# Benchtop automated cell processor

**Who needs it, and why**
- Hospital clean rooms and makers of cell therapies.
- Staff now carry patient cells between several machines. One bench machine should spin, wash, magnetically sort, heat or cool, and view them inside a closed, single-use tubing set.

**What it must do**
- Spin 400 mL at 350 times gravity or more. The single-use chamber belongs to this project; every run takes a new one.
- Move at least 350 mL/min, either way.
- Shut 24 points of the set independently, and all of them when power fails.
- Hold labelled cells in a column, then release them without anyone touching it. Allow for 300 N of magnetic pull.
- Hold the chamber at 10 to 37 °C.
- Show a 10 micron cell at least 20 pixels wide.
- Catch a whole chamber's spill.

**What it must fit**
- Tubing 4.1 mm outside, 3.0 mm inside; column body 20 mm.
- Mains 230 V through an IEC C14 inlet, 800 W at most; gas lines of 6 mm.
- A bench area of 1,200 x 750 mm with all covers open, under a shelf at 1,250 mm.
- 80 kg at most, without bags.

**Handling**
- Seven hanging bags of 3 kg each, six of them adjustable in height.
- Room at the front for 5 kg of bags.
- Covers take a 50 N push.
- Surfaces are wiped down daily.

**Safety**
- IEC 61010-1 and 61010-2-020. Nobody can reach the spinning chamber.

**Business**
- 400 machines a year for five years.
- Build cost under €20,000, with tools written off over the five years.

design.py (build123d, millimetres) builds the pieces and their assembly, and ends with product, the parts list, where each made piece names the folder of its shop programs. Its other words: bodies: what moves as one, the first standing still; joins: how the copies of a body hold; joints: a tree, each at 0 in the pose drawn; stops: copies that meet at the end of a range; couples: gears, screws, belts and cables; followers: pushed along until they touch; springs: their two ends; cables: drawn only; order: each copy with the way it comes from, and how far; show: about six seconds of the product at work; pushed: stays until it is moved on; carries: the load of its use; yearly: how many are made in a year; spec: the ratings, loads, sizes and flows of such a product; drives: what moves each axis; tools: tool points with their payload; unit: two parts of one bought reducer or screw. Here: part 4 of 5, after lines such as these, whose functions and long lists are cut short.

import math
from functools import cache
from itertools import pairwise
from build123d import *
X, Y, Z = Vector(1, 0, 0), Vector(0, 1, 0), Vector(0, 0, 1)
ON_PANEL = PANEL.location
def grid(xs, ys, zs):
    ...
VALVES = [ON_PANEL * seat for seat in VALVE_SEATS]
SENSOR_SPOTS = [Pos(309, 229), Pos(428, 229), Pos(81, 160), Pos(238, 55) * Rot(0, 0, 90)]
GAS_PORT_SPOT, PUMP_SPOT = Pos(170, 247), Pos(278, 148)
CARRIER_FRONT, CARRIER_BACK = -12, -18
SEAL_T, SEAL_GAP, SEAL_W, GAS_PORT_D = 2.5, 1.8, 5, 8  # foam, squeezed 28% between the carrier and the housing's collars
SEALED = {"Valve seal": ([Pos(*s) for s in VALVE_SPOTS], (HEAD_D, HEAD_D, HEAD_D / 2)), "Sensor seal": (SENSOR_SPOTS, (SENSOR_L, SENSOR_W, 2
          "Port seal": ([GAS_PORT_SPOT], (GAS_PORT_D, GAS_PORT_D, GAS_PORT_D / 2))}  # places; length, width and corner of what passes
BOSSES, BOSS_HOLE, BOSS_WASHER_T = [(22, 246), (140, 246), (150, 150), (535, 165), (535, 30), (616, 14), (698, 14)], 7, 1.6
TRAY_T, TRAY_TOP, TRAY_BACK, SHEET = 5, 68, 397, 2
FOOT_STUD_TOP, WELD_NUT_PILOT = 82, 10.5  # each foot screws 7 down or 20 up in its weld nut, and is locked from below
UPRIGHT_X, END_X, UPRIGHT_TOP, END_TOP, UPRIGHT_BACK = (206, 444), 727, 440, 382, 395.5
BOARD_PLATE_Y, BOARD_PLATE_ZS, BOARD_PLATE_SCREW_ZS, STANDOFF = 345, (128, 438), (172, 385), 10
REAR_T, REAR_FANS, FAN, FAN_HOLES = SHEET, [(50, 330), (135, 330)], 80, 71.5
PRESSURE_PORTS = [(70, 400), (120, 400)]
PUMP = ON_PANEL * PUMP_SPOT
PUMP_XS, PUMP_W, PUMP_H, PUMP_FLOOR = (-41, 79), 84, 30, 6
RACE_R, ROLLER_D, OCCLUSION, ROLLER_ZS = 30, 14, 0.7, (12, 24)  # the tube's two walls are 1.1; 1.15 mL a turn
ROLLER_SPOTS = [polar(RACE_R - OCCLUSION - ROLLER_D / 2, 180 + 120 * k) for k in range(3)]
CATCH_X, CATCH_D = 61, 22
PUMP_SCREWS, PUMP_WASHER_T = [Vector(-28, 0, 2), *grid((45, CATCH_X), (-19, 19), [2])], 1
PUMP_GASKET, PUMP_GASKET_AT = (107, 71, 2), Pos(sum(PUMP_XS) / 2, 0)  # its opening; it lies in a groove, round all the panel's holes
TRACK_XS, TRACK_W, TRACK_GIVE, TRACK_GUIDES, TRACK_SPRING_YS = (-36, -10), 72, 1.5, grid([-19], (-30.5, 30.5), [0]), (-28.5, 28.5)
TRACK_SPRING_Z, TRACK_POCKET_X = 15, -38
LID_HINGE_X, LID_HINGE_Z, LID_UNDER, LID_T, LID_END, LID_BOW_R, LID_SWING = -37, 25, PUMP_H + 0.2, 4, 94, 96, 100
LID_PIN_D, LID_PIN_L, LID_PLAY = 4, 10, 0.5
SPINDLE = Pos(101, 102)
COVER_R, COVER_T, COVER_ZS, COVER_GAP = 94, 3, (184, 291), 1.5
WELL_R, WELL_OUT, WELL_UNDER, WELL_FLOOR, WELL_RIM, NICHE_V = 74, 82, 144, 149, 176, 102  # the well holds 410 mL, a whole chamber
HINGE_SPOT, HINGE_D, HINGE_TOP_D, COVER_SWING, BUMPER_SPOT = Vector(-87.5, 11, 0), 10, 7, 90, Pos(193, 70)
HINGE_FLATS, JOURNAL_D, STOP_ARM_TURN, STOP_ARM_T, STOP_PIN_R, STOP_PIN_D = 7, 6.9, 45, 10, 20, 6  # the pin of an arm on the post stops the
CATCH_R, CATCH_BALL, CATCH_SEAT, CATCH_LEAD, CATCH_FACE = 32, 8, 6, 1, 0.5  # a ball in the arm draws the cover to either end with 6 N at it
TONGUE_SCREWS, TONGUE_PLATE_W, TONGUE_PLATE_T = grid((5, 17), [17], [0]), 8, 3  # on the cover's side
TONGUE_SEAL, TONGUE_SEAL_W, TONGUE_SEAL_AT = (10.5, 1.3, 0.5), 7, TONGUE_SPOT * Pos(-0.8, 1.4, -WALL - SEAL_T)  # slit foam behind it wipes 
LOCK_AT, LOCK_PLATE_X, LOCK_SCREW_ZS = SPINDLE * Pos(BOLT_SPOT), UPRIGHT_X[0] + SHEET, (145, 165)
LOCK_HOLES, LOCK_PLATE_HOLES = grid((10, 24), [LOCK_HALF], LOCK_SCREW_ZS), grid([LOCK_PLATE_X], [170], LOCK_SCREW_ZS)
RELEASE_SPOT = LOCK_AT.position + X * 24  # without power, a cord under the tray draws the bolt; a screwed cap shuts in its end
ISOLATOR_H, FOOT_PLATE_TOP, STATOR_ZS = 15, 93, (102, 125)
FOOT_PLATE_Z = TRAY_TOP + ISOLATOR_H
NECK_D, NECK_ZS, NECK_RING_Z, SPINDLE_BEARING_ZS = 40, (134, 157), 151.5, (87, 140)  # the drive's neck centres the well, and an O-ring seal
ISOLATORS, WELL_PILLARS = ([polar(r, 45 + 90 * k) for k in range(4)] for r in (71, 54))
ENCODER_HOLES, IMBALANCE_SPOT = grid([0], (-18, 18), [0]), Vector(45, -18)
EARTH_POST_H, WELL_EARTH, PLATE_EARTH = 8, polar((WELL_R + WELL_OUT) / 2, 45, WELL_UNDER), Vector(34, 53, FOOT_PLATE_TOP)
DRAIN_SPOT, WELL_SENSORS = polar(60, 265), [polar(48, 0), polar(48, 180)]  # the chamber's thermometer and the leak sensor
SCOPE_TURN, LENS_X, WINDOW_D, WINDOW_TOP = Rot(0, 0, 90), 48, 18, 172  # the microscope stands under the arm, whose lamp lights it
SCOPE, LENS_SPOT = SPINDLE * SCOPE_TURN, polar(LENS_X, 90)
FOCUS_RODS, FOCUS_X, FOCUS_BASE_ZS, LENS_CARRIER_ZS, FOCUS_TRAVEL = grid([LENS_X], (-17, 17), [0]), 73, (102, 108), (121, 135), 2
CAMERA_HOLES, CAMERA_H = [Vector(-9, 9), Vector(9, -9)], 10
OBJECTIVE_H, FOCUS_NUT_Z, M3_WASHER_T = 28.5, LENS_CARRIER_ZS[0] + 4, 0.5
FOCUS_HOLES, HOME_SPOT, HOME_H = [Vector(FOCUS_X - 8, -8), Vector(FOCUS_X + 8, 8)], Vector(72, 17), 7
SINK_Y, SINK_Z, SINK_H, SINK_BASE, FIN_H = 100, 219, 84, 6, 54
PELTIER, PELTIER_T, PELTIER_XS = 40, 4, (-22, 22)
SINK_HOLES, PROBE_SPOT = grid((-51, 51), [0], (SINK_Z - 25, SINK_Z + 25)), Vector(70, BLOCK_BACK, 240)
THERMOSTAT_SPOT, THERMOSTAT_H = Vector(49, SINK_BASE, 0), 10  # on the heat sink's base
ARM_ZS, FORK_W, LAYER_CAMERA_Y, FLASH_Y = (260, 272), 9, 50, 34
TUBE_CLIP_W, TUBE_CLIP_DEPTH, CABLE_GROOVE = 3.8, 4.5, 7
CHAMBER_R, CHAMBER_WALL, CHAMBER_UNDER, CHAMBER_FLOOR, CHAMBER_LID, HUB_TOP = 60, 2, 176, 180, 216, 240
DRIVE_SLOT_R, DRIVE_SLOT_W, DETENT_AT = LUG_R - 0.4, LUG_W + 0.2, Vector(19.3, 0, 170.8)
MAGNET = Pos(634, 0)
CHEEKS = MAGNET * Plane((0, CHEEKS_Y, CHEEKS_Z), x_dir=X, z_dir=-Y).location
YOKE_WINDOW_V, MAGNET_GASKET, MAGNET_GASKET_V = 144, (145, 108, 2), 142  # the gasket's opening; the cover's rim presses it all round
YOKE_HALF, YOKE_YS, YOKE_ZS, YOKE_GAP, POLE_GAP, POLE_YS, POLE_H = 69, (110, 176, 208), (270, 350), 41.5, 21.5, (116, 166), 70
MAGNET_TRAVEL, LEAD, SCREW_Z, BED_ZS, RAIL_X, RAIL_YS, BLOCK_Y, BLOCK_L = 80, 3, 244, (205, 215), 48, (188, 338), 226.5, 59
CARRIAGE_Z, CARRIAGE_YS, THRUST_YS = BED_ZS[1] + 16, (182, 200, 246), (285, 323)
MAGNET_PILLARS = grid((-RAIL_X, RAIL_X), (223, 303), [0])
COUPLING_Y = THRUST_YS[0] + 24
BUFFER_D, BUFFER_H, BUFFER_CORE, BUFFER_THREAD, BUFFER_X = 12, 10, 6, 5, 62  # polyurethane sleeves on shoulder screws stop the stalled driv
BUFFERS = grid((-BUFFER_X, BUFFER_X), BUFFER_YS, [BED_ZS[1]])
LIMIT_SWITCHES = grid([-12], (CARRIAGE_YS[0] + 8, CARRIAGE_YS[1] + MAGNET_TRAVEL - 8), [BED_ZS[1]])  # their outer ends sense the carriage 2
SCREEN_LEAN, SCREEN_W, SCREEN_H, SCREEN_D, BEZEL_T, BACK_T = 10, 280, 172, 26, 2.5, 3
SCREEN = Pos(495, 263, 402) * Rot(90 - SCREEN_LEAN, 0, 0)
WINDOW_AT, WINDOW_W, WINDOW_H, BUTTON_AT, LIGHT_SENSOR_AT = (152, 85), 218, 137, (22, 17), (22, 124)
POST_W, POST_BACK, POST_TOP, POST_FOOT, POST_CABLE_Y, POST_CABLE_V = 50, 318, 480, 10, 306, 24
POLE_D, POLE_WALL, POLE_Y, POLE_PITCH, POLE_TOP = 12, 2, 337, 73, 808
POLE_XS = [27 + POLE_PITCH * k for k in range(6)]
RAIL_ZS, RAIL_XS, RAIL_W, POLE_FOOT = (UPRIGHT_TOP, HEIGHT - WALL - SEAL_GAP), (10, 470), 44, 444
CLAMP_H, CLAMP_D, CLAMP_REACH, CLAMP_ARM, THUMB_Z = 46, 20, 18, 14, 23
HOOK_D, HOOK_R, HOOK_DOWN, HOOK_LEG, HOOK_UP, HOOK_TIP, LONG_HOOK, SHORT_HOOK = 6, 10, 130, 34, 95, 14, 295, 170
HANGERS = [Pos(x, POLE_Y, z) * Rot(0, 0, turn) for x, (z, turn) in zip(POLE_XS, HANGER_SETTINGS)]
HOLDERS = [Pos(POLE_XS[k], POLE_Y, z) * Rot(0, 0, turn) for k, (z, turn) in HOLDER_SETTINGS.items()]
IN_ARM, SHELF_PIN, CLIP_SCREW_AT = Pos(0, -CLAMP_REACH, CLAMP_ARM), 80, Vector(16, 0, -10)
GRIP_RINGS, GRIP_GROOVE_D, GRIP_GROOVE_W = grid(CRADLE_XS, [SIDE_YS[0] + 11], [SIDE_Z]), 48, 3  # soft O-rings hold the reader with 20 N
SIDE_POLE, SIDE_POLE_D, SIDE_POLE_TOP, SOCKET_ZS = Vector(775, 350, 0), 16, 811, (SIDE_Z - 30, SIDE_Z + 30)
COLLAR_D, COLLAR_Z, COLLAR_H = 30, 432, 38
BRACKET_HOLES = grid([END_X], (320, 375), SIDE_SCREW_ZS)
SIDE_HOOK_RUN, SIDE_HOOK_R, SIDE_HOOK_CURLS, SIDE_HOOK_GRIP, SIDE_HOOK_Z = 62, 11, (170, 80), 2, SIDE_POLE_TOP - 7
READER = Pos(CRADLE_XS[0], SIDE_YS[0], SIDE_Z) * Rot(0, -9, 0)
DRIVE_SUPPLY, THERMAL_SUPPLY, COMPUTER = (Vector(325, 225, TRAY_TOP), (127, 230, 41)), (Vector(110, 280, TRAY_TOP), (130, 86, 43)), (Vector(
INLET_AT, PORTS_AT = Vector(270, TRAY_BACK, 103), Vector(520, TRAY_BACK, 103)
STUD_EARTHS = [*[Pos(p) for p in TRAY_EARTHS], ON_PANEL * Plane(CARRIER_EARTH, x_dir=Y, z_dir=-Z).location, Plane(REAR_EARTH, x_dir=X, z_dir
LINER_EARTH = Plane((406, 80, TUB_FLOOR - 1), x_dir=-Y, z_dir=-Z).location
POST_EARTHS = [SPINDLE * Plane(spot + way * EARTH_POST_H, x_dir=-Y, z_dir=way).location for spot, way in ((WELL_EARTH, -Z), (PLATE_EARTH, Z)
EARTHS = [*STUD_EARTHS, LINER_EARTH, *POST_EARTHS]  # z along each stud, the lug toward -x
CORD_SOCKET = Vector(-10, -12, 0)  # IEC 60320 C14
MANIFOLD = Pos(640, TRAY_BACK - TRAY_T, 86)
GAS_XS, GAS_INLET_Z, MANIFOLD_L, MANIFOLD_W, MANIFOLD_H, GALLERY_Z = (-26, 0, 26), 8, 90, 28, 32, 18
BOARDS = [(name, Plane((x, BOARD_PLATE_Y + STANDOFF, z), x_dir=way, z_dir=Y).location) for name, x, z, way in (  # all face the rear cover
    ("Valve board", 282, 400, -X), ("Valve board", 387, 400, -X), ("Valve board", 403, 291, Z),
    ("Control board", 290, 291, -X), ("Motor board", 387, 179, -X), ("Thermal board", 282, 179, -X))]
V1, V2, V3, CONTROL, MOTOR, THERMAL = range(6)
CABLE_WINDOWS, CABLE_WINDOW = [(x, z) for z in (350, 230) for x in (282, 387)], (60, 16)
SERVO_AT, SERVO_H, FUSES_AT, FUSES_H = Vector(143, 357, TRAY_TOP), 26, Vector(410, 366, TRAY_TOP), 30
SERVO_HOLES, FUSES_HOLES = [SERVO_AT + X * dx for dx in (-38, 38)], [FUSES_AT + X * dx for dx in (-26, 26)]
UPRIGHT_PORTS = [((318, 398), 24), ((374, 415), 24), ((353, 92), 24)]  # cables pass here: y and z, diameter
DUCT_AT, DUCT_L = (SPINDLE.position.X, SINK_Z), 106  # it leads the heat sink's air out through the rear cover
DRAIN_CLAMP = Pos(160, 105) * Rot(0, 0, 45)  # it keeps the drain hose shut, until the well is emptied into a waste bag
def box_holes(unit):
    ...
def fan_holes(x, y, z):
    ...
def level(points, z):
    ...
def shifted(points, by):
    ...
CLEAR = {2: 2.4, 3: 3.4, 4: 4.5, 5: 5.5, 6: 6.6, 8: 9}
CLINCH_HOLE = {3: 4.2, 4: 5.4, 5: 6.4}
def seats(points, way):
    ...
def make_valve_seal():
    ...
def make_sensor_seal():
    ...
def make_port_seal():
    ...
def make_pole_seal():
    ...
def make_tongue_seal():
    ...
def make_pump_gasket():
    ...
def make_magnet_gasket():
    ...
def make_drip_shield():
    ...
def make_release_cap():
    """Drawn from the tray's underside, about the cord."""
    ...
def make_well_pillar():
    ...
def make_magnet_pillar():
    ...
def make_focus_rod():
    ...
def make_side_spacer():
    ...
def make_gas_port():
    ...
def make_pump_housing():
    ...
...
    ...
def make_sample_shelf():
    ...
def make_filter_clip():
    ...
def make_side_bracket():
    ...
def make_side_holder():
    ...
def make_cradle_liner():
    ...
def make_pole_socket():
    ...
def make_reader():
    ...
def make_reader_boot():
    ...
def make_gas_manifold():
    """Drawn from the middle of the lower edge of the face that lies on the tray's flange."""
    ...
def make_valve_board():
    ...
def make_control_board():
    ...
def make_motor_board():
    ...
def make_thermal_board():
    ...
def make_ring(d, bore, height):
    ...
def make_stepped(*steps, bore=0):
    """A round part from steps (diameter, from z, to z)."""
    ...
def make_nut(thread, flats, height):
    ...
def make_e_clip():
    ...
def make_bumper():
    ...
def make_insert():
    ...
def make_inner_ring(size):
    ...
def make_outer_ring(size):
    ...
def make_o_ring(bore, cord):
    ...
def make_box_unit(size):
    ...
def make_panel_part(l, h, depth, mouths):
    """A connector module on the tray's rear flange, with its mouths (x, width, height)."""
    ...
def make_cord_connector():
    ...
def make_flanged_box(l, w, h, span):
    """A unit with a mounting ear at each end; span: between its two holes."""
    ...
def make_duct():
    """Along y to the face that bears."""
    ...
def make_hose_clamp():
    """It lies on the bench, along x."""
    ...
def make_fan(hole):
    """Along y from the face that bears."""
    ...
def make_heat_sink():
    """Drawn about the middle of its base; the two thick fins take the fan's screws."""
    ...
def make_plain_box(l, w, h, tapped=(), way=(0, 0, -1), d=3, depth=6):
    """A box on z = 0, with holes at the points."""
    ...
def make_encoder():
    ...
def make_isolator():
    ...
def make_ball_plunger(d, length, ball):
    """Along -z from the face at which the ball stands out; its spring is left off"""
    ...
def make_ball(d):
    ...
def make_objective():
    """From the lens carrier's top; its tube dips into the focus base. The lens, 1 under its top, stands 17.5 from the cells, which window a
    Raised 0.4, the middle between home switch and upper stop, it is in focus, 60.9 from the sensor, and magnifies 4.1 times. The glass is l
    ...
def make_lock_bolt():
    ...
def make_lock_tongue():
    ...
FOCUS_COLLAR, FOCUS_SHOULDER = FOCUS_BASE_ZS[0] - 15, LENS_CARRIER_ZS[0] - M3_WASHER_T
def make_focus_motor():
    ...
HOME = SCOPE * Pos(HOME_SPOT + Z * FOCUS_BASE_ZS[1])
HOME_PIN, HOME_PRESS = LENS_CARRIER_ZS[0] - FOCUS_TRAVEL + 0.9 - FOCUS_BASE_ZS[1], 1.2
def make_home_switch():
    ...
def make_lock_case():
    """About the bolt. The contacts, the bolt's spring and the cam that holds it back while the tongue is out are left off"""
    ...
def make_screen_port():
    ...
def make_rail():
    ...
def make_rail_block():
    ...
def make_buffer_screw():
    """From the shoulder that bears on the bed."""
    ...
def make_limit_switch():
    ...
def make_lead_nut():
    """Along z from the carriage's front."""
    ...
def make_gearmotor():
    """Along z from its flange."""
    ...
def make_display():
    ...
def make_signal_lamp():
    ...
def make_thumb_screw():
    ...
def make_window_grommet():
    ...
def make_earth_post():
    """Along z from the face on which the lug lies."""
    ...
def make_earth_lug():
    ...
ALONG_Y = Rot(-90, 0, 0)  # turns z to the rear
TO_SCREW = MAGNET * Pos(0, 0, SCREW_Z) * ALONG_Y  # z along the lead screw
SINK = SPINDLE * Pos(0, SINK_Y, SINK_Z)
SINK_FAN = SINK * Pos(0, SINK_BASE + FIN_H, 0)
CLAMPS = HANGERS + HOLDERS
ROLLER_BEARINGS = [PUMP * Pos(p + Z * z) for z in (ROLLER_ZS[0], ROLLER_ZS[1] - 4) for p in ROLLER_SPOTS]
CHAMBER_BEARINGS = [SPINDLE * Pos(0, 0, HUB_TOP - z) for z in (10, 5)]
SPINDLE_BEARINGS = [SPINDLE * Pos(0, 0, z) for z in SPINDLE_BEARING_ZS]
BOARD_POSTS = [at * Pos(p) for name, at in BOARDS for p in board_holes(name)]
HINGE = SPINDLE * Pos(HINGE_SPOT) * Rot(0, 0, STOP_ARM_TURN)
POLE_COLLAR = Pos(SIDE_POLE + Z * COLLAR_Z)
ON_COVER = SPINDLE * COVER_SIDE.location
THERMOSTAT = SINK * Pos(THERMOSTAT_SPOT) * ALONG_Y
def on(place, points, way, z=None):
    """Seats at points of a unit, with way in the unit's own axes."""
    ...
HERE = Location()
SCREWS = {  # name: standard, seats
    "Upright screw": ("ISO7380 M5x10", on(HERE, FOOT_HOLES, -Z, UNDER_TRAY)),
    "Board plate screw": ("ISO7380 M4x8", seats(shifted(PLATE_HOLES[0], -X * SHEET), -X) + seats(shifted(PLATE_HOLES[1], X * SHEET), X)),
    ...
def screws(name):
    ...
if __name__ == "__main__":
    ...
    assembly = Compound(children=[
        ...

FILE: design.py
        ON_PANEL * GAS_PORT_SPOT * make_gas_port(),  # Gas port-1
        *[at * Pos(0, 0, CARRIER_FRONT) * make_valve_seal() for at in VALVES],  # Valve seal
        *[ON_PANEL * at * Pos(0, 0, CARRIER_FRONT) * make_sensor_seal() for at in SENSOR_SPOTS],  # Sensor seal
        ON_PANEL * GAS_PORT_SPOT * Pos(0, 0, CARRIER_FRONT) * make_port_seal(),  # Port seal-1
        PUMP * make_pump_housing(),  # Pump housing-1
        PUMP * PUMP_GASKET_AT * Pos(0, 0, SEAL_GAP - SEAL_T) * make_pump_gasket(),  # Pump gasket-1
        *[PUMP * Pos(p) * make_ring(7, 4.1, PUMP_WASHER_T) for p in PUMP_SCREWS],  # Sealing washer
        PUMP * make_pump_track(),  # Pump track-1
        *[PUMP * Pos(TRACK_POCKET_X, y, TRACK_SPRING_Z) * Rot(0, 90, 0) * make_track_spring() for y in TRACK_SPRING_YS],  # Track spring
        *[PUMP * Pos(p + Z * PUMP_FLOOR) * make_stepped((3, -5, 0), (4, 0, 18), (7, 18, 21)) for p in TRACK_GUIDES],  # Track guide
        PUMP * make_pump_rotor(),  # Pump rotor-1
        PUMP * make_rotor_cap(),  # Rotor cap-1
        *[PUMP * Pos(p) * make_pump_roller() for p in ROLLER_SPOTS],  # Pump roller
        *[PUMP * Pos(p + Z * (PUMP_FLOOR + 1.5)) * make_ring(4, 0, 20) for p in ROLLER_SPOTS],  # Roller pin
        *[at * make_inner_ring("684") for at in ROLLER_BEARINGS],  # Roller bearing inner
        *[at * make_outer_ring("684") for at in ROLLER_BEARINGS],  # Roller bearing outer
        PUMP * make_ring(18, 10, 4),  # Pump seal-1
        PUMP * make_pump_motor(),  # Pump motor-1
        PUMP * make_pump_shaft(),  # Pump motor shaft-1
        PUMP * Pos(CATCH_X, 0, PUMP_H - 10) * make_ring(CATCH_D, 0, 10),  # Cover catch-1
        PUMP * make_pump_cover(),  # Pump cover-1
        PUMP * Pos(CATCH_X, 0, LID_UNDER) * make_ring(6, 0, 1.5),  # Cover magnet-1
        *[at * make_ring(LID_PIN_D, 0, LID_PIN_L) for side in (-1, 1) for at in on(PUMP, [Vector(LID_HINGE_X, side * (PUMP_W - LID_PIN_L) / 2, LID_HINGE_Z)], Y * side)],  # Cover pin
        *[SPINDLE * Pos(p + Z * TRAY_TOP) * make_isolator() for p in ISOLATORS],  # Isolator
        SPINDLE * make_foot_plate(),  # Foot plate-1
        SPINDLE * make_spindle_housing(),  # Spindle housing-1
        SPINDLE * make_spindle_shaft(),  # Spindle shaft-1
        SPINDLE * Pos(0, 0, STATOR_ZS[0]) * make_ring(49.96, 30, STATOR_ZS[1] - STATOR_ZS[0]),  # Spindle stator-1
        SPINDLE * Pos(0, 0, 106) * make_ring(29, 16, 16),  # Spindle rotor-1
        SPINDLE_BEARINGS[0] * make_inner_ring("6001"),  # Spindle bearing inner-1
        SPINDLE_BEARINGS[0] * make_outer_ring("6001"),  # Spindle bearing outer-1
        SPINDLE_BEARINGS[1] * make_inner_ring("6002"),  # Neck bearing inner-1
        SPINDLE_BEARINGS[1] * make_outer_ring("6002"),  # Neck bearing outer-1
        SPINDLE_BEARINGS[0] * Pos(0, 0, -1) * make_ring(27.6, 22, 1),  # Preload wave washer-1
        SPINDLE * Pos(0, 0, NECK_ZS[1] - 5) * make_ring(26, 15, 5),  # Spindle seal-1
        SPINDLE * Pos(0, 0, NECK_RING_Z) * make_o_ring(36, 2.5),  # Neck ring-1
        SPINDLE * Pos(0, 0, FOOT_PLATE_Z) * make_encoder(),  # Spindle encoder-1
        SPINDLE * Pos(0, 0, FOOT_PLATE_Z - 9.5) * make_ring(14, 8, 9),  # Spindle encoder hub-1
        SPINDLE * Pos(IMBALANCE_SPOT + Z * FOOT_PLATE_TOP) * make_plain_box(12, 16, 6, ((0, 0, 0),), d=CLEAR[3]),  # Imbalance sensor-1
        SPINDLE * make_spindle_key(),  # Spindle key-1
        SPINDLE * make_chamber_coupling(),  # Chamber coupling-1
        SPINDLE * Pos(0, 0, COUPLING_SEAT) * make_ring(12, 4.3, 1),  # Coupling washer-1
        *[SPINDLE * at * make_ball_plunger(DETENT_D, DETENT_L, DETENT_BALL) for at in DETENT_SEATS],  # Detent
        *[SPINDLE * at * Pos(0, 0, DETENT_AT.X - DRIVE_SLOT_R) * make_ball(DETENT_BALL) for at in DETENT_SEATS],  # Detent ball
        *[SPINDLE * Pos(p + Z * FOOT_PLATE_TOP) * make_well_pillar() for p in WELL_PILLARS],  # Well pillar
        SPINDLE * make_well(),  # Well-1
        SPINDLE * make_well_gasket(),  # Well gasket-1
        SPINDLE * make_well_jacket(),  # Well jacket-1
        SPINDLE * Pos(LENS_SPOT + Z * (WINDOW_TOP - 2)) * make_ring(WINDOW_D, 0, 2),  # Microscope window-1
        SPINDLE * Pos(DRAIN_SPOT + Z * WELL_UNDER) * make_stepped((5, 0, 4), (8, -4, 0), (4.5, -14, -4), bore=3),  # Drain nipple-1
        DRAIN_CLAMP * make_hose_clamp(),  # Drain clamp-1
        SPINDLE * Pos(WELL_SENSORS[0] + Z * WELL_UNDER) * make_stepped((10, 0, 7), (14, -16, 0)),  # Chamber thermometer-1
        SPINDLE * Pos(WELL_SENSORS[1] + Z * WELL_UNDER) * make_stepped((10, 0, 5), (6, 5, 8), (14, -16, 0)),  # Leak sensor-1
        *[SCOPE * Pos(p + Z * FOCUS_BASE_ZS[1]) * make_focus_rod() for p in FOCUS_RODS],  # Focus rod
        SCOPE * make_focus_base(),  # Focus base-1
        SCOPE * make_lens_carrier(),  # Lens carrier-1
        SCOPE * Pos(LENS_X, 0, LENS_CARRIER_ZS[1]) * make_objective(),  # Objective-1
        SCOPE * Pos(LENS_X, 0, FOCUS_BASE_ZS[0] - CAMERA_H) * make_plain_box(26, 26, CAMERA_H, tuple(map(tuple, level(CAMERA_HOLES, CAMERA_H))), (0, 0, 1)),  # Microscope camera-1
        SCOPE * Pos(FOCUS_X, 0) * make_focus_motor(),  # Focus motor-1
        SCOPE * Pos(FOCUS_X, 0) * make_stepped((6.8, FOCUS_COLLAR, FOCUS_COLLAR + 2), (4, FOCUS_COLLAR, FOCUS_SHOULDER), (3, FOCUS_SHOULDER, FOCUS_SHOULDER + 8)),  # Focus motor rod-1
        *[SCOPE * Pos(FOCUS_X, 0, z) * make_ring(7, 3.2, M3_WASHER_T) for z in (FOCUS_SHOULDER, FOCUS_NUT_Z)],  # Focus washer
        SCOPE * Pos(FOCUS_X, 0, FOCUS_NUT_Z + M3_WASHER_T) * make_nut(3, 5.5, 2.4),  # Focus nut-1
        HOME * make_home_switch(),  # Home switch-1
        HOME * Pos(5, 0) * make_stepped((3, HOME_H - 4, HOME_H - 3), (2, HOME_H - 4, HOME_PIN)),  # Home switch pin-1
        SPINDLE * make_thermal_block(),  # Thermal block-1
        SPINDLE * BLOCK_FACE.location * make_block_gasket(),  # Block gasket-1
        SPINDLE * make_block_jacket(),  # Block jacket-1
        *[SPINDLE * Pos(x, SINK_Y - PELTIER_T, SINK_Z) * ALONG_Y * make_plain_box(PELTIER, PELTIER, PELTIER_T) for x in PELTIER_XS],  # Peltier module
        SINK * make_heat_sink(),  # Heat sink-1
        *[at * make_ring(9, 4.3, 0.8) for at in on(SPINDLE, shifted(SINK_HOLES, Y * (SINK_Y + SINK_BASE)), Y)],  # Sink nylon washer
        *[at * make_ring(9, 4.3, 0.5) for at in on(SPINDLE, shifted(SINK_HOLES, Y * (SINK_Y + SINK_BASE + 0.8)), Y)],  # Sink wave washer
        SINK_FAN * make_fan(CLEAR[3]),  # Sink fan-1
        THERMOSTAT * make_stepped((4, -5, 0), (16, 0, THERMOSTAT_H)),  # Sink thermostat-1
        SPINDLE * Pos(PROBE_SPOT) * ALONG_Y * make_stepped((4, -6, 0), (8, 0, 10)),  # Temperature probe-1
        SPINDLE * make_camera_arm(),  # Camera arm-1
        SPINDLE * Pos(0, LAYER_CAMERA_Y, ARM_ZS[1] - CABLE_GROOVE - 16) * make_ring(14, 0, 16),  # Layer camera-1
        SPINDLE * Pos(0, FLASH_Y, ARM_ZS[1] - CABLE_GROOVE - 12) * make_ring(8, 0, 12),  # Flash lamp-1
        SPINDLE * make_chamber_cup(),  # Chamber cup-1
        SPINDLE * make_channel_cover(),  # Channel cover-1
        SPINDLE * make_chamber_lid(),  # Chamber lid-1
        SPINDLE * make_chamber_stem(),  # Chamber stem-1
        SPINDLE * make_outer_tube(),  # Outer tube-1
        SPINDLE * make_inner_tube(),  # Inner tube-1
        *[at * make_inner_ring("624") for at in CHAMBER_BEARINGS],  # Chamber bearing inner
        *[at * make_outer_ring("624") for at in CHAMBER_BEARINGS],  # Chamber bearing outer
        SPINDLE * Pos(0, 0, HUB_TOP - 13) * make_ring(9, 4, 2.5),  # Lid seal-1
        SPINDLE * Pos(0, 0, CHAMBER_FLOOR + 7) * make_ring(8, 2.5, 4),  # Floor seal-1
        HINGE * make_hinge_post(),  # Hinge post-1
        HINGE * make_stop_arm(),  # Stop arm-1
        HINGE * Pos(STOP_PIN_R, 0, STOP_ARM_TOP - 14) * make_ring(STOP_PIN_D, 0, 14),  # Stop pin-1
        HINGE * Pos(CATCH_R, 0, TRAY_TOP + CATCH_FACE) * Rot(180, 0, 0) * make_ball_plunger(CATCH_BALL + 2, CATCH_L, CATCH_BALL),  # Cover detent-1
        HINGE * Pos(CATCH_R, 0, CATCH_BALL_Z) * make_ball(CATCH_BALL),  # Cover detent ball-1
        HINGE * Pos(0, 0, HINGE_WASHER_Z) * make_ring(12, 4.3, 1),  # Hinge washer-1
        HINGE * Pos(0, 0, HINGE_CLIP_Z) * make_e_clip(),  # Hinge clip-1
        ON_PANEL * BUMPER_SPOT * Rot(180, 0, 0) * make_bumper(),  # Cover bumper-1
        SPINDLE * make_chamber_cover(),  # Chamber cover-1
        SPINDLE * make_cover_cap(),  # Cover cap-1
        SPINDLE * make_cover_kerb(),  # Cover kerb-1
        HERE * make_lock_plate(),  # Lock plate-1
        LOCK_AT * make_lock_case(),  # Cover lock-1
        LOCK_AT * make_lock_bolt(),  # Lock bolt-1
        SPINDLE * make_lock_tongue(),  # Lock tongue-1
        ON_COVER * Pos(0, 0, -COVER_T - TONGUE_PLATE_T) * make_tongue_plate(),  # Tongue plate-1
        ON_PANEL * TONGUE_SEAL_AT * make_tongue_seal(),  # Tongue seal-1
        *[MAGNET * Pos(p + Z * TRAY_TOP) * make_magnet_pillar() for p in MAGNET_PILLARS],  # Magnet pillar
        MAGNET * make_magnet_bed(),  # Magnet bed-1
        *[MAGNET * Pos(x, 0, BED_ZS[1]) * make_rail() for x in (-RAIL_X, RAIL_X)],  # Guide rail
        *[MAGNET * Pos(x, 0, BED_ZS[1]) * make_rail_block() for x in (-RAIL_X, RAIL_X)],  # Guide block
        *[MAGNET * Pos(p) * make_ring(BUFFER_D, BUFFER_CORE, BUFFER_H) for p in BUFFERS],  # Buffer
        *[MAGNET * Pos(p) * make_buffer_screw() for p in BUFFERS],  # Buffer screw
        *[MAGNET * Pos(p) * make_limit_switch() for p in LIMIT_SWITCHES],  # Limit switch
        MAGNET * make_magnet_carriage(),  # Magnet carriage-1
        MAGNET * make_yoke(),  # Yoke-1
        *[MAGNET * Pos(side * (YOKE_GAP + POLE_GAP) / 2, sum(POLE_YS) / 2, (sum(YOKE_ZS) - POLE_H) / 2) * make_plain_box(YOKE_GAP - POLE_GAP, POLE_YS[1] - POLE_YS[0], POLE_H) for side in (-1, 1)],  # Magnet block
        TO_SCREW * Pos(0, 0, CARRIAGE_YS[0]) * make_lead_nut(),  # Lead nut-1
        TO_SCREW * make_stepped((12, CARRIAGE_YS[0] - 7, THRUST_YS[0] - 2), (11, THRUST_YS[0] - 2, THRUST_YS[0]), (8, THRUST_YS[0], THRUST_YS[0] + 23)),  # Lead screw-1
        MAGNET * make_thrust_housing(),  # Thrust housing-1
        MAGNET * make_bearing_retainer(),  # Bearing retainer-1
        TO_SCREW * Pos(0, 0, THRUST_YS[0]) * make_inner_ring("608"),  # Screw bearing inner-1
        TO_SCREW * Pos(0, 0, THRUST_YS[0]) * make_outer_ring("608"),  # Screw bearing outer-1
        TO_SCREW * Pos(0, 0, THRUST_YS[0] + 7) * make_stepped((12, 0, 1), (14, 1, 5.5), bore=8),  # Lock nut-1
        TO_SCREW * Pos(0, 0, COUPLING_Y - 11) * make_ring(18, 8, 22),  # Shaft coupling-1
        TO_SCREW * Pos(0, 0, THRUST_YS[1]) * make_gearmotor(),  # Magnet gearmotor-1
        TO_SCREW * Pos(0, 0, THRUST_YS[1] - 14) * make_ring(8, 0, 31),  # Magnet gearmotor shaft-1
        MAGNET * make_magnet_strap(),  # Magnet strap-1
        CHEEKS * make_magnet_cover(),  # Magnet cover-1
        ON_PANEL * Pos(MAGNET.position.X, MAGNET_GASKET_V) * make_magnet_gasket(),  # Magnet gasket-1
        MAGNET * make_column_holder(),  # Column holder-1
        HERE * make_screen_post(),  # Screen post-1
        SCREEN * make_screen_back(),  # Screen back-1
        SCREEN * make_screen_bezel(),  # Screen bezel-1
        SCREEN * make_display(),  # Display-1
        SCREEN * Pos(*BUTTON_AT) * make_stepped((10, -14, 0), (12, 0, 1)),  # Power button-1
        SCREEN * Pos(*LIGHT_SENSOR_AT) * make_stepped((3, -8, 0.3)),  # Light sensor-1
        *[SCREEN * port.location * make_screen_port() for port in SCREEN_PORTS],  # Screen port
        SCREEN * make_status_tag(),  # Status tag-1
        *[Pos(x, POLE_Y) * make_pole() for x in POLE_XS],  # Pole
        *[Pos(x, POLE_Y, RAIL_ZS[1]) * make_pole_seal() for x in POLE_XS],  # Pole seal
        Pos(POLE_XS[0], POLE_Y, POLE_TOP) * make_signal_lamp(),  # Signal lamp-1
        *[Pos(x, POLE_Y, POLE_TOP) * make_stepped((POLE_D - 3.92, -10, 0), (POLE_D + 2, 0, 4)) for x in POLE_XS[1:]],  # Pole cap
        *[at * make_hanger_clamp() for at in CLAMPS],  # Hanger clamp
        *[at * Pos(0, 14, THUMB_Z) * ALONG_Y * make_insert() for at in CLAMPS],  # Clamp insert
        *[at * Pos(0, POLE_D / 2, THUMB_Z) * ALONG_Y * make_thumb_screw() for at in CLAMPS],  # Thumb screw
        POLE_COLLAR * Pos(0, SIDE_POLE_D / 2, COLLAR_H / 2) * ALONG_Y * make_thumb_screw(),  # Thumb screw-12
        *[HANGERS[k] * IN_ARM * make_long_hook() for k in (0, 1, 3, 4)],  # Long hook
        *[at * IN_ARM * make_short_hook() for at in (HANGERS[2], HANGERS[5], HOLDERS[4] * Pos(0, 0, -20))],  # Short hook
        *[at * IN_ARM * make_vial_bar() for at in HOLDERS[1:4]],  # Vial bar

        *[at * IN_ARM * Pos(0, 0, -10) * make_ring(HOOK_D, 0, 30) for at in HOLDERS[1:4]],  # Vial bar pin
        HOLDERS[0] * IN_ARM * make_ring(HOOK_D, 0, SHELF_PIN),  # Shelf pin-1
        HOLDERS[0] * IN_ARM * Pos(0, 0, SHELF_PIN) * make_sample_shelf(),  # Sample shelf-1
        HOLDERS[4] * IN_ARM * make_filter_clip(),  # Filter clip-1
        *[at * make_side_spacer() for at in seats(BRACKET_HOLES, X)],  # Side spacer
        HERE * make_side_bracket(),  # Side bracket-1
        HERE * make_side_holder(),  # Side holder-1
        HERE * make_cradle_liner(),  # Cradle liner-1
        *[at * make_o_ring(43, 2.5) for at in seats(GRIP_RINGS, Y)],  # Grip ring
        READER * make_reader(),  # Bar code reader-1
        READER * make_reader_boot(),  # Reader boot-1
        HERE * make_pole_socket(),  # Pole socket-1
        Pos(SIDE_POLE) * make_side_pole(),  # Side pole-1
        POLE_COLLAR * make_pole_collar(),  # Pole collar-1
        Pos(SIDE_POLE + Z * SIDE_POLE_TOP) * make_stepped((SIDE_POLE_D - 3.91, -4, 0), (SIDE_POLE_D, 0, 2)),  # Side pole cap-1
        Pos(SIDE_POLE + Vector(-SIDE_POLE_D / 2, 0, SIDE_HOOK_Z)) * make_side_hook(),  # Side hook-1
        Pos(DRIVE_SUPPLY[0]) * make_box_unit(DRIVE_SUPPLY[1]),  # Drive supply-1
        HERE * make_drip_shield(),  # Drip shield-1
        Pos(THERMAL_SUPPLY[0]) * make_box_unit(THERMAL_SUPPLY[1]),  # Thermal supply-1
        Pos(COMPUTER[0]) * make_box_unit(COMPUTER[1]),  # Computer-1
        Pos(INLET_AT) * make_panel_part(46.6, 27.6, 36, ((CORD_SOCKET.X, 22, 16), (13, 11, 18))),  # Mains inlet-1
        Pos(INLET_AT + CORD_SOCKET) * make_cord_connector(),  # Cord connector-1
        Pos(PORTS_AT) * make_panel_part(43.6, 23.6, 26, ((-12, 12, 11), (2, 6, 13), (13, 6, 13))),  # Port module-1
        *[at * Pos(0, 0, -t) * make_ring(4, 0, 12) for at, t in zip(STUD_EARTHS, (TRAY_T, TRAY_T, TRAY_T, CARRIER_FRONT - CARRIER_BACK, REAR_T))],  # Earth stud
        LINER_EARTH * make_stepped((5.5, -1, 0), (4, 0, 7)),  # Liner stud-1
        *[at * make_earth_post() for at in POST_EARTHS],  # Earth post
        *[at * make_earth_lug() for at in EARTHS],  # Earth lug
        *[at * Pos(0, 0, 0.8) * make_ring(8, 4.3, 0.5) for at in EARTHS],  # Earth washer
        *[at * Pos(0, 0, 1.3) * make_nut(4, 7, 3.2) for at in EARTHS],  # Earth nut
        *[at * make_ring(d + 0.08, d - 3, SHEET) for (y, z), d in UPRIGHT_PORTS for at in seats([(UPRIGHT_X[0], y, z)], X)],  # Upright bush
        *[Pos(x, BOARD_PLATE_Y, z) * ALONG_Y * make_window_grommet() for x, z in CABLE_WINDOWS],  # Window grommet
        SPINDLE * Pos(DRAIN_SPOT + Z * (TRAY_TOP - TRAY_T)) * make_ring(10.08, 7, TRAY_T),  # Drain bush-1
        Pos(RELEASE_SPOT + Z * UNDER_TRAY) * make_ring(10.08, 7, TRAY_T),  # Release bush-1
        Pos(RELEASE_SPOT + Z * UNDER_TRAY) * make_release_cap(),  # Release cap-1
        SCREEN * Pos(SCREEN_W / 2, POST_CABLE_V, -SCREEN_D) * make_ring(12.08, 9.5, BACK_T),  # Screen bush-1
        PUMP * Pos(CATCH_X, 0, CARRIER_BACK) * make_ring(6.08, 4.5, CARRIER_FRONT - CARRIER_BACK),  # Carrier bush-1
        *[at * Pos(0, 0, -STANDOFF) * make_ring(CLINCH_HOLE[3], 3, STANDOFF) for at in BOARD_POSTS],  # Standoff
        *[BOARDS[k][1] * make_valve_board() for k in (V1, V2, V3)],  # Valve board
        BOARDS[CONTROL][1] * make_control_board(),  # Control board-1
        BOARDS[MOTOR][1] * make_motor_board(),  # Motor board-1
        BOARDS[THERMAL][1] * make_thermal_board(),  # Thermal board-1
        Pos(SERVO_AT) * make_flanged_box(64, 50, SERVO_H, (SERVO_HOLES[1] - SERVO_HOLES[0]).X),  # Servo drive-1
        Pos(FUSES_AT) * make_flanged_box(42, 36, FUSES_H, (FUSES_HOLES[1] - FUSES_HOLES[0]).X),  # Fuse block-1
        MANIFOLD * make_gas_manifold(),  # Gas manifold-1
        *[MANIFOLD * Pos(x, -MANIFOLD_W / 2, MANIFOLD_H) * make_stepped((5, -17, -7), (10, -7, 0), (19, 0, 34)) for x in GAS_XS],  # Gas valve
        *[MANIFOLD * Pos(x, 0, GAS_INLET_Z) * ALONG_Y * make_stepped((5, -5, 0), (10, 0, 17), bore=2.5) for x in GAS_XS],  # Gas fitting
        MANIFOLD * Pos(-MANIFOLD_L / 2, -MANIFOLD_W / 2, GALLERY_Z) * Rot(0, -90, 0) * make_stepped((5, -5, 0), (16, 0, 26), (4, 26, 34), bore=2.5),  # Flow sensor-1
        MANIFOLD * Pos(MANIFOLD_L / 2, -MANIFOLD_W / 2, GALLERY_Z) * Rot(0, 90, 0) * make_stepped((5, -5, 0), (12, 0, 20)),  # Relief valve-1
        *[Pos(x, UPRIGHT_BACK - 25, z) * make_fan(4) for x, z in REAR_FANS],  # Rear fan
        Pos(DUCT_AT[0], UPRIGHT_BACK, DUCT_AT[1]) * make_duct(),  # Exhaust duct-1
        *[Pos(x, UPRIGHT_BACK, z) * ALONG_Y * make_stepped((20, -24, 0), (8, 0, 7), (5, 7, 14)) for x, z in PRESSURE_PORTS],  # Pressure sensor
        *[Pos(x, UPRIGHT_BACK + REAR_T, z) * ALONG_Y * make_nut(8, 13, 4) for x, z in PRESSURE_PORTS],  # Pressure sensor nut
        *screws("Upright screw"),  # Upright screw
        *screws("Board plate screw"),  # Board plate screw
        *screws("Board screw"),  # Board screw
        *screws("Servo drive screw"),  # Servo drive screw
        *screws("Fuse block screw"),  # Fuse block screw
        *screws("Shield screw"),  # Shield screw
        *screws("Release cap screw"),  # Release cap screw
        *screws("Beam screw"),  # Beam screw
        *screws("Pole rail screw"),  # Pole rail screw
        *screws("Supply screw"),  # Supply screw
        *screws("Connector screw"),  # Connector screw
        *screws("Manifold screw"),  # Manifold screw
        *screws("Motor screw"),  # Motor screw
        *screws("Encoder screw"),  # Encoder screw
        *screws("Imbalance sensor screw"),  # Imbalance sensor screw
        *screws("Isolator top screw"),  # Isolator top screw
        *screws("Isolator foot screw"),  # Isolator foot screw
        *screws("Well pillar screw"),  # Well pillar screw
        *screws("Well screw"),  # Well screw
        *screws("Rod top screw"),  # Rod top screw
        *screws("Rod foot screw"),  # Rod foot screw
        *screws("Camera screw"),  # Camera screw
        *screws("Focus motor screw"),  # Focus motor screw
        *screws("Home switch screw"),  # Home switch screw
        *screws("Thermal block screw"),  # Thermal block screw
        *screws("Sink screw"),  # Sink screw
        *screws("Sink fan screw"),  # Sink fan screw
        *screws("Coupling screw"),  # Coupling screw
        *screws("Arm screw"),  # Arm screw
        *screws("Lock screw"),  # Lock screw
        *screws("Tongue screw"),  # Tongue screw
        *screws("Lock plate screw"),  # Lock plate screw
        *screws("Bed screw"),  # Bed screw
        *screws("Magnet pillar screw"),  # Magnet pillar screw
        *screws("Guide rail screw"),  # Guide rail screw
        *screws("Limit switch screw"),  # Limit switch screw
        *screws("Yoke screw"),  # Yoke screw
        *screws("Lead nut screw"),  # Lead nut screw
        *screws("Carriage screw"),  # Carriage screw
        *screws("Retainer screw"),  # Retainer screw
        *screws("Gearmotor screw"),  # Gearmotor screw
        *screws("Thrust housing screw"),  # Thrust housing screw
        *screws("Sensor screw"),  # Sensor screw
        *screws("Pump motor screw"),  # Pump motor screw
        *screws("Strap screw"),  # Strap screw
        *screws("Carrier screw"),  # Carrier screw
        *screws("Housing screw"),  # Housing screw
        *screws("Pump screw"),  # Pump screw
        *screws("Rotor screw"),  # Rotor screw
        *screws("Column holder screw"),  # Column holder screw
        *screws("Post screw"),  # Post screw
        *screws("Screen back screw"),  # Screen back screw
        *screws("Bezel screw"),  # Bezel screw
        *screws("Pole set screw"),  # Pole set screw
        *screws("Clip set screw"),  # Clip set screw
        *screws("Side screw"),  # Side screw
        *screws("Bracket screw"),  # Bracket screw
        *screws("Side pole set screw"),  # Side pole set screw
        *screws("Rear fan screw"),  # Rear fan screw
        *screws("Rear cover screw"),  # Rear cover screw
    ])


# ================================================================ the product
def xyz(v):
    return [round(c, 3) for c in Vector(v)]


def at(place, x=0, y=0, z=0):
    return xyz((place * Pos(x, y, z)).position)


def some(name, *numbers):
    return [f"{name}-{k}" for k in numbers]


def each(name, count=None):
    return some(name, *range(1, (count or len(SCREWS[name][1])) + 1))


def one(*names):
    return [f"{name}-1" for name in names]


def made(material, finish, **more):
    return {"material": material, "finish": finish, **more}


def bought(name, finish, grams, *threads, **more):
    return {"bought": name, "finish": finish, "grams": grams, **({"threads": list(threads)} if threads else {}), **more}


def thread(male, d, start, way, length, pitch=None):
    coarse = {2: 0.4, 3: 0.5, 4: 0.7, 5: 0.8, 8: 1.25}
    return {"male": male, "d": d, "pitch": pitch or coarse[d], "from": xyz(start), "to": xyz(Vector(start) + way * length)}


def tapped(points, way, d, depth):
    return [thread(False, d, p, way, depth) for p in points]


ALU, STAINLESS, ACETAL = "aluminium 6061-T6", "stainless steel 304", "acetal (POM)"
STEEL, SHEET_STEEL, TURNING_STEEL = "mild steel S235", "steel DC01", "free-cutting steel 11SMnPb30"
WHITE, GREEN, GREY, BLACK, FRAME_GREY = "#f1f1ee paint", "#a4bb12 plastic", "#a9abad anodised aluminium", "black plastic", "#b9bcbf paint"
ORIGIN = Vector()
MADE = {
    "Housing": made("ABS", WHITE),
    "Label pocket": made("acrylic", "clear"),
    "Liner tub": made(STAINLESS, "stainless steel"),
    "Liner rim": made(STAINLESS, "stainless steel"),
    "Tray": made(STEEL, FRAME_GREY),
    "Upright": made(SHEET_STEEL, FRAME_GREY),
    "End upright": made(SHEET_STEEL, FRAME_GREY),
    "Board plate": made(SHEET_STEEL, "zinc steel"),
    "Rear cover": made(SHEET_STEEL, WHITE),
    "Valve carrier": made(ALU, "aluminium"),
    "Pole rail": made(ALU, "aluminium"),
    "Screen beam": made(ALU, "aluminium"),
    "Valve head": made(ALU, GREY),
    "Valve plunger": made(ACETAL, "dark grey plastic"),
    "Valve spring": made("spring steel", "steel"),
    "Pump housing": made(ALU, "#a4bb12 paint"),
    "Pump track": made(ACETAL, "#6c7a1c plastic"),
    "Track spring": made(STAINLESS, "stainless steel"),
    "Pump rotor": made(ALU, GREY),
    "Rotor cap": made(ALU, GREY),
    "Pump roller": made(ACETAL, "white plastic"),
    "Pump cover": made("PC", "clear"),
    "Foot plate": made(STEEL, "zinc steel"),
    "Spindle housing": made(TURNING_STEEL, "nickel"),
    "Spindle shaft": made("stainless steel 303", "stainless steel"),
    "Chamber coupling": made(ALU, "aluminium"),
    "Well pillar": made("phenolic laminate", "#7a4a22 plastic"),
    "Well": made(ALU, "#5d6163 anodised aluminium"),
    "Well gasket": made("foam", "black rubber"),
    "Focus rod": made("stainless steel 303", "stainless steel"),
    "Focus base": made(ALU, "aluminium"),
    "Lens carrier": made(ACETAL, BLACK),
    "Thermal block": made(ALU, "#5d6163 anodised aluminium"),
    "Camera arm": made(ALU, "black anodised aluminium"),
    "Chamber cup": made("PC", "clear"),
    "Channel cover": made("PC", "clear"),
    "Chamber lid": made("PC", "clear"),
    "Chamber stem": made("PC", "clear"),
    "Outer tube": made("stainless steel 316", "stainless steel"),
    "Inner tube": made("stainless steel 316", "stainless steel"),
    "Hinge post": made("stainless steel 303", "stainless steel"),
    "Chamber cover": made("PC", "clear"),
    "Cover cap": made("acrylic", "#c4da0a plastic"),
    "Lock plate": made(SHEET_STEEL, "zinc steel"),
    "Magnet pillar": made(TURNING_STEEL, "zinc steel"),
    "Magnet bed": made(STEEL, "zinc steel"),
    "Magnet carriage": made(ALU, "aluminium"),
    "Yoke": made(STEEL, "nickel"),
    "Thrust housing": made(ALU, "aluminium"),
    "Bearing retainer": made(STAINLESS, "stainless steel"),
    "Magnet strap": made(STAINLESS, "stainless steel"),
    "Magnet cover": made("ABS", GREEN),
    "Column holder": made(ACETAL, BLACK),
    "Screen post": made(ALU, WHITE),
    "Screen back": made("aluminium 5052-H32", "#a4bb12 paint"),
    "Screen bezel": made("ABS", GREEN),
    "Status tag": made("acrylic", "#e2504f plastic"),
    "Pole": made(STAINLESS, "stainless steel"),
    "Hanger clamp": made("PA6-GF30", BLACK),
    "Long hook": made(STAINLESS, "stainless steel"),
    "Short hook": made(STAINLESS, "stainless steel"),
    "Vial bar": made(ACETAL, BLACK),
    "Sample shelf": made(ACETAL, BLACK),
    "Filter clip": made(ACETAL, BLACK),
    "Side spacer": made(ALU, "aluminium"),
    "Side bracket": made("aluminium 5052-H32", WHITE),
    "Side holder": made(ALU, WHITE),
    "Cradle liner": made("ABS", "#bfd012 plastic"),
    "Pole socket": made(ALU, WHITE),
    "Side pole": made(STAINLESS, "stainless steel"),
    "Side hook": made(STAINLESS, "stainless steel"),
    "Valve board": made("FR4", "green plastic"),
    "Control board": made("FR4", "green plastic"),
    "Motor board": made("FR4", "green plastic"),
    "Thermal board": made("FR4", "green plastic"),
    "Gas manifold": made(ALU, "aluminium"),
    **{name: made("foam", "black rubber") for name in (*SEALED, "Pole seal", "Block gasket")},  # soft closed-cell EPDM, self-adhesive
    **{name: made("foam", "black rubber") for name in ("Well jacket", "Block jacket")},
    "Stop arm": made(STEEL, "zinc steel"),
    "Pole collar": made(ACETAL, BLACK),
    "Release cap": made(ACETAL, BLACK),
    "Cover kerb": made("rubber EPDM", "grey rubber"),  # 50 Shore A
    "Tongue plate": made(STAINLESS, "stainless steel"),
    "Drip shield": made(STAINLESS, "stainless steel"),
    **{name: made("foam", "black rubber") for name in ("Tongue seal", "Pump gasket", "Magnet gasket")},
}
STANDARD = {
    "Foot nut": "ISO4032 M8", "Clinch nut M5": "CLINCH M5", "Clinch nut M4": "CLINCH M4", "Housing insert": "INSERT M4x6",
    "Clamp insert": "INSERT M4x6", "Valve wiper": "ORING 7.5x1.5", "Roller pin": "ISO2338 4x20", "Cover pin": f"ISO2338 {LID_PIN_D}x{LID_PIN_L}",
    "Cover magnet": "MAGNET 6x1.5", "Sink wave washer": "DIN137 M4", "Sink nylon washer": "NYLON M4",
    "Neck ring": "ORING 36x2.5", "Stop pin": f"ISO2338 {STOP_PIN_D}x14",
    "Hinge clip": "DIN6799 3.2", "Earth stud": "STUD M4x12", "Earth nut": "ISO4032 M4", "Standoff": f"STANDOFF M3x{STANDOFF}",
    "Pressure sensor nut": "ISO4035 M8x1", "Focus nut": "ISO4032 M3", "Focus washer": "ISO7089 M3",
    **{f"{use} bearing {ring}": f"BEARING {size}" for use, size in (("Roller", 684), ("Spindle", 6001), ("Neck", 6002), ("Chamber", 624), ("Screw", 608)) for ring in ("inner", "outer")},
    **{name: standard for name, (standard, _) in SCREWS.items()}}
FOOT = "levelling foot 42 x M8, 1500 N"
SOLENOID = "tubular pull solenoid 30 x 50, 24 V 1.5 W holding, 2.5 A for 0.1 s to pull 35 N at 3.4 mm, with position switch, thermal fuse at 115 C and knurled rod"
PUMP_MOTOR = "NEMA 23 closed-loop stepper motor 57 x 76, 24 V 4 A, 1.8 mH, 2.2 N m, with built-on encoder and drive, and long keyed shaft"
SPINDLE_MOTOR = "frameless brushless servo motor 50 x 14, 24 V 180 W, 0.54 N m"
ENCODER = "incremental kit encoder with index, clamp hub of 8 mm bore, 5 V"
FOCUS_MOTOR = "captive linear stepper actuator 20 x 30, 12 V 3 W, 4 mm stroke, 20 N"
MICROSWITCH = "subminiature plunger microswitch, 5 V"
LOCK = "solenoid guard-locking safety switch 24 V 4 W, sprung shut, holds 500 N, with door contact, bolt contact and release cord, IP67"
DETENT = "stainless press-in ball plunger 6 x 7, 6 to 12 N"
COVER_DETENT = "stainless press-in ball plunger 10 x 13, 18 to 40 N"
GUIDE = "MGN15H linear guide, rail 150 long"
LEAD_SCREW = "lead screw Tr12 x 3 with machined end and bronze flange nut"
GEARMOTOR = "DC motor 24 V 30 W with planetary gearhead 10:1, 400 rpm, 0.6 N m"
SCANNER = "hand-held bar code reader, USB 5 V"
BOUGHT = {
    "Foot": bought(FOOT, "black rubber", 45),
    "Foot stud": bought(FOOT, "stainless steel", 28, thread(True, 8, Z * 33, Z, FOOT_STUD_TOP - 33)),
    "Weld nut": bought("hexagon weld nut DIN 929 M8", "steel", 5, thread(False, 8, Z * -0.9, Z, 6.5), material=STEEL),
    "Valve solenoid": bought(SOLENOID, "zinc steel", 250, thread(True, 16, Z * CARRIER_BACK, Z, 10, 1)),
    "Valve armature": bought(SOLENOID, "steel", 5),
    "Liquid sensor": bought("ultrasonic liquid sensor for 4.1 mm tubing, 5 V", BLACK, 20, *tapped(grid((-8, 8), [0], [CARRIER_FRONT]), Z, 3, 8)),
    "Gas port": bought("Luer bulkhead fitting M5 with barb", "stainless steel", 7, thread(True, 5, Z * CARRIER_BACK, Z, 6)),
    "Track guide": bought("shoulder screw 4 x 18, M3", "stainless steel", 3, thread(True, 3, ORIGIN, -Z, 5)),
    "Pump seal": bought("shaft lip seal 10 x 18 x 4", "black rubber", 1, material="rubber NBR"),
    "Sealing washer": bought(f"bonded sealing washer for M4, 7 x {PUMP_WASHER_T}, stainless with a lip of NBR", "stainless steel", 0.2),
    "Pump motor": bought(PUMP_MOTOR, "black paint", 1250),
    "Pump motor shaft": bought(PUMP_MOTOR, "steel", 38, thread(False, 4, Z * ROLLER_ZS[1], -Z, 10)),
    "Cover catch": bought("magnetic catch 22 x 10 with reed switch, 24 V", "#8d8f92 plastic", 14),
    "Isolator": bought("rubber isolator 20 x 15, M5 female both ends", "black rubber", 12, thread(False, 5, ORIGIN, Z, 7), thread(False, 5, Z * ISOLATOR_H, -Z, 7)),
    "Spindle stator": bought(SPINDLE_MOTOR, "copper", 150),
    "Spindle rotor": bought(SPINDLE_MOTOR, "nickel", 55),
    "Preload wave washer": bought("bearing preload wave washer 22 x 27.6, 60 N at 1 mm", "steel", 1, flexible=True),
    "Spindle seal": bought("shaft lip seal 15 x 26 x 5", "black rubber", 3, material="rubber FKM"),
    "Spindle encoder": bought(ENCODER, BLACK, 14),
    "Spindle encoder hub": bought(ENCODER, "aluminium", 3),
    "Imbalance sensor": bought("two-axis vibration sensor, 5 V", BLACK, 4),
    "Spindle key": bought(f"parallel key DIN 6885 A 3 x {KEY_L}", "steel", 0.5),
    **dict.fromkeys(("Coupling washer", "Hinge washer"), bought("washer DIN 9021 4.3 x 12", "stainless steel", 1)),
    "Housing washer": bought(f"heavy washer DIN 7349 4.3 x 12 x {BOSS_WASHER_T}", "stainless steel", 1.2),
    "Cover bumper": bought(f"self-adhesive polyurethane bumper 8 x {COVER_GAP}", "clear", 0.08, material="TPU"),
    "Detent": bought(DETENT, "stainless steel", 0.6),
    "Detent ball": bought(DETENT, "stainless steel", 0.5),
    "Cover detent": bought(COVER_DETENT, "stainless steel", 4),
    "Cover detent ball": bought(COVER_DETENT, "stainless steel", 2),
    "Chamber thermometer": bought("sealed infrared thermometer M10 x 1, 5 V", "stainless steel", 15, thread(True, 10, ORIGIN, Z, 7, 1)),
    "Leak sensor": bought("optical liquid sensor M10 x 1, 5 V", BLACK, 5, thread(True, 10, ORIGIN, Z, 5, 1)),
    "Drain clamp": bought("pinch clamp for 6 mm hose", "white plastic", 4),
    "Grip ring": bought("O-ring 43 x 2.5, silicone, 50 Shore A", "black rubber", 0.8, material="silicone"),
    "Exhaust duct": bought(f"fan duct 80 x {DUCT_L} with M4 inserts in its flange", BLACK, 75, *tapped(fan_holes(0, 0, 0), -Y, 4, 8)),
    "Fuse block": bought("8-way blade fuse block with return bar, 32 V 30 A", BLACK, 45),
    "Microscope window": bought(f"optical window {WINDOW_D} x 2", "clear", 1, material="glass"),
    "Drain nipple": bought("hose nipple M5 x 4", "stainless steel", 3, thread(True, 5, ORIGIN, Z, 4)),
    "Objective": bought("microscope objective with tube, M12 x 0.5, f 12, 4.1x, working distance 14", "black paint", 18, thread(True, 12, ORIGIN, -Z, 10, 0.5)),
    "Microscope camera": bought("camera module 26 x 26, pixels of 1.4 microns, USB 5 V 1 W", BLACK, 14, *tapped(level(CAMERA_HOLES, CAMERA_H), -Z, 3, 6)),
    "Focus motor": bought(FOCUS_MOTOR, "black paint", 55, *tapped(level(shifted(FOCUS_HOLES, -X * FOCUS_X), FOCUS_BASE_ZS[0]), -Z, 2, 6)),
    "Focus motor rod": bought(FOCUS_MOTOR, "stainless steel", 5, thread(True, 3, Z * FOCUS_SHOULDER, Z, 8)),
    "Home switch": bought(MICROSWITCH, BLACK, 2),
    "Home switch pin": bought(MICROSWITCH, "red plastic", 0.05),
    "Peltier module": bought("edge-sealed thermoelectric module 40 x 40, 24 V 100 W", "white plastic", 27),
    "Heat sink": bought("bonded-fin heat sink 116 x 84 x 60, 0.12 K/W with its fan", "aluminium", 530, *tapped(fan_holes(0, SINK_BASE + FIN_H, 0), -Y, 3, 8),
                        thread(False, 4, THERMOSTAT_SPOT, -Y, SINK_BASE)),
    "Sink thermostat": bought("screw-in bimetal thermostat M4 x 5, opens at 80 C, 24 V 2 A", "brass", 6, thread(True, 4, ORIGIN, -Z, 5)),
    "Sink fan": bought("high-pressure fan 80 x 25, 24 V 6 W", BLACK, 85),
    "Temperature probe": bought("screw-in NTC probe M4 with thermal cut-out at 50 C", "brass", 4, thread(True, 4, ORIGIN, -Z, 6)),
    "Layer camera": bought("barrel camera 14 x 16 with trigger input, USB 5 V 1 W", "black paint", 8),
    "Flash lamp": bought("LED strobe 8 x 12, 24 V 0.5 W", "stainless steel", 2),
    "Lid seal": bought("rotary lip seal 4 x 9 x 2.5", "white plastic", 1, material="silicone"),
    "Floor seal": bought("rotary lip seal 2.5 x 8 x 4", "white plastic", 1, material="silicone"),
    "Cover lock": bought(LOCK, BLACK, 110, *tapped(LOCK_HOLES, -Y, 3, 6)),
    "Lock bolt": bought(LOCK, "stainless steel", 10),
    "Lock tongue": bought("angled tongue actuator, coded for the guard lock, for doors from 160 radius", "stainless steel", 17),
    "Guide rail": bought(GUIDE, "steel", 160),
    "Guide block": bought(GUIDE, "steel", 92, *tapped(grid((-12.5, 12.5), (BLOCK_Y - 12.5, BLOCK_Y + 12.5), [16]), -Z, 3, 6)),
    "Buffer": bought(f"polyurethane buffer sleeve {BUFFER_CORE} x {BUFFER_D} x {BUFFER_H}, 90 Shore A", "black rubber", 1, material="TPU"),
    "Buffer screw": bought(f"shoulder screw {BUFFER_CORE} x {BUFFER_H}, M{BUFFER_THREAD}, 12.9", "blackened steel", 6, thread(True, BUFFER_THREAD, ORIGIN, -Z, 9.5)),
    "Limit switch": bought("inductive proximity sensor, all metals, immune to magnetic fields, 24 V, 3 mm", BLACK, 6),
    "Magnet block": bought("neodymium magnet N48 70 x 50 x 20", "nickel", 525),
    "Lead nut": bought(LEAD_SCREW, "bronze", 36),
    "Lead screw": bought(LEAD_SCREW, "steel", 85, thread(True, 8, Z * (THRUST_YS[0] + 6), Z, 7, 1)),
    "Lock nut": bought("self-locking bearing nut M8 x 1", "blackened steel", 4, thread(False, 8, ORIGIN, Z, 5.5, 1)),
    "Shaft coupling": bought("flexible beam coupling with clamp hubs 8 x 8, 18 x 22, 1.5 N m", "aluminium", 13),
    "Magnet gearmotor": bought(GEARMOTOR, "black paint", 380),
    "Magnet gearmotor shaft": bought(GEARMOTOR, "steel", 13),
    "Display": bought("touch display 10.1 inch, 24 V 8 W", "#8fc6ea plastic", 520),
    "Power button": bought("lit push button 10 mm, 24 V", "#7cc81e plastic", 3),
    "Light sensor": bought("ambient light sensor 3 mm, 5 V", "dark grey plastic", 0.1),
    "Screen port": bought("round panel USB socket 12 mm with rubber cap, 5 V", BLACK, 5),
    "Signal lamp": bought("LED signal lamp 16 x 36, 24 V 1 W", "#22e896 plastic", 9),
    "Pole cap": bought("ribbed tube plug for 12 x 2", BLACK, 1),
    "Side pole cap": bought("ribbed tube plug for 16 x 2", "grey plastic", 1),
    "Vial bar pin": bought("grooved pin ISO 8741 6 x 30", "stainless steel", 6.5),
    "Shelf pin": bought(f"grooved pin ISO 8741 6 x {SHELF_PIN}", "stainless steel", 18),
    "Thumb screw": bought("knurled thumb screw M4 x 14", BLACK, 3, thread(True, 4, ORIGIN, Z, 14)),
    "Bar code reader": bought(SCANNER, "#d9dbe2 plastic", 150),
    "Reader boot": bought(SCANNER, "#2d3c6c plastic", 15),
    "Drive supply": bought("enclosed power supply 230 x 127 x 41, 100 to 240 V in, 24 V 500 W, with fan and current limit", "aluminium", 1300, *tapped(box_holes((ORIGIN, DRIVE_SUPPLY[1])), Z, 4, 7)),
    "Thermal supply": bought("enclosed power supply 130 x 86 x 43, 100 to 240 V in, 24 V 250 W, with current limit", "aluminium", 540, *tapped(box_holes((ORIGIN, THERMAL_SUPPLY[1])), Z, 4, 7)),
    "Computer": bought("fanless box computer, 24 V 25 W", "dark grey paint", 800, *tapped(box_holes((ORIGIN, COMPUTER[1])), Z, 4, 7)),
    "Mains inlet": bought("IEC C14 inlet with two-pole switch, two 10 A fuses and filter, 250 V", BLACK, 70),
    "Cord connector": bought("IEC C13 connector, moulded on the cord with its strain relief", BLACK, 25),
    **dict.fromkeys(("Drain bush", "Release bush"), bought("nylon cable bush 10 x 5", BLACK, 0.2)),
    "Screen bush": bought("nylon cable bush 12 x 3", BLACK, 0.2),
    "Carrier bush": bought("nylon cable bush 6 x 6", BLACK, 0.1),
    "Upright bush": bought("nylon cable bush 24 x 2", BLACK, 0.3),
    "Window grommet": bought("nylon edge grommet for a slot of 60 x 16", BLACK, 0.3),
    "Liner stud": bought("weld stud ISO 13918 M4 x 8", "stainless steel", 1, thread(True, 4, ORIGIN, Z, 7), material=STAINLESS),
    "Earth post": bought(f"hexagon spacer 7 x {EARTH_POST_H}, brass, with a stud M4 x 7 at each end", "brass", 4, thread(True, 4, ORIGIN, Z, 7), thread(True, 4, Z * -EARTH_POST_H, -Z, 7)),
    "Earth washer": bought("toothed lock washer DIN 6798 A 4.3", "zinc steel", 0.2),
    "Port module": bought("panel module with one RJ45 and two USB sockets", BLACK, 30),
    "Earth lug": bought("crimp ring terminal M4", "brass", 1),
    "Servo drive": bought("brushless servo drive 24 V, 10 A, 25 A peak, with safe torque off, standstill contact, index output and brake chopper", "dark grey paint", 140),
    "Gas valve": bought("cartridge proportional solenoid valve M10 x 1, 24 V 2 W", "black paint", 60, thread(True, 10, ORIGIN, -Z, 7, 1)),
    "Relief valve": bought("relief valve M5 with sealing ring, opens at 0.1 bar", "nickel", 10, thread(True, 5, ORIGIN, -Z, 5)),
    "Gas fitting": bought("push-in fitting 6 mm, M5 with sealing ring", "nickel", 5, thread(True, 5, ORIGIN, -Z, 5)),
    "Flow sensor": bought("gas flow sensor M5, 5 V", BLACK, 10, thread(True, 5, ORIGIN, -Z, 5)),
    "Rear fan": bought("fan 80 x 25 with M4 inserts, 24 V 2 W", BLACK, 85, *tapped(fan_holes(0, 25, 0), -Y, 4, 10)),
    "Pressure sensor": bought("pressure sensor with Luer port M8 x 1, 5 V", "stainless steel", 30, thread(True, 8, ORIGIN, Z, 7, 1)),
}

N = len(VALVES)
SEALS = [copy for name, (spots, _) in SEALED.items() for copy in each(name, len(spots))]
BUSHES, GROMMETS = each("Upright bush", len(UPRIGHT_PORTS)), each("Window grommet", len(CABLE_WINDOWS))
VALVE_NAMES = [f"valve {k}" for k in range(1, N + 1)]
HOOKS = ["Long hook-1", "Long hook-2", "Short hook-1", "Long hook-3", "Long hook-4", "Short hook-2"]
CARRIAGE = one("Magnet carriage", "Yoke", "Lead nut") + each("Magnet block", 2) + each("Guide block", 2) + each("Yoke screw") + each("Lead nut screw") + each("Carriage screw")
BODIES = {
    "frame": one("Tray"),
    "spindle": one("Spindle shaft", "Spindle rotor", "Spindle encoder hub", "Spindle key", "Chamber coupling", "Coupling washer", "Coupling screw", "Chamber cup",
                   "Channel cover", "Chamber lid", "Lid seal", "Floor seal", "Spindle bearing inner", "Neck bearing inner")
    + each("Detent", 2) + each("Detent ball", 2) + each("Chamber bearing outer", 2),
    "stem": one("Chamber stem", "Outer tube", "Inner tube") + each("Chamber bearing inner", 2),
    "pump rotor": one("Pump motor shaft", "Pump rotor", "Rotor cap", "Rotor screw") + each("Roller pin", 3) + each("Roller bearing inner", 6),
    **{f"roller {k}": [f"Pump roller-{k}", *some("Roller bearing outer", k, k + 3)] for k in (1, 2, 3)},
    "track": one("Pump track"),
    "pump cover": one("Pump cover", "Cover magnet"),
    "chamber cover": one("Chamber cover", "Cover cap", "Hinge post", "Hinge washer", "Hinge clip", "Stop arm", "Stop pin", "Cover detent", "Lock tongue", "Tongue plate")
    + each("Tongue screw"),
    "cover ball": one("Cover detent ball"),
    "bolt": one("Lock bolt"),
    "lens": one("Lens carrier", "Objective", "Focus motor rod", "Focus nut") + each("Focus washer", 2),
    "home pin": one("Home switch pin"),
    "carriage": CARRIAGE,
    "reader": one("Bar code reader", "Reader boot"),
    "lead screw": one("Lead screw", "Screw bearing inner", "Lock nut", "Shaft coupling", "Magnet gearmotor shaft"),
    **{f"plunger {k}": [f"Valve plunger-{k}", f"Valve armature-{k}"] for k in range(1, N + 1)},
    **{f"hook {k}": [f"Hanger clamp-{k}", f"Clamp insert-{k}", f"Thumb screw-{k}", HOOKS[k - 1]] for k in range(1, 7)},
}


def joined(how, first, second):
    """Pairs the copies one by one, or each of the first with the second."""
    second = [second] * len(first) if isinstance(second, str) else second
    return [[a, b, how] for a, b in zip(first, second, strict=True)]


def hosts(*counts):
    return [copy for copy, count in counts for _ in range(count)]


U1, U2, U3 = "Upright-1", "Upright-2", "End upright-1"
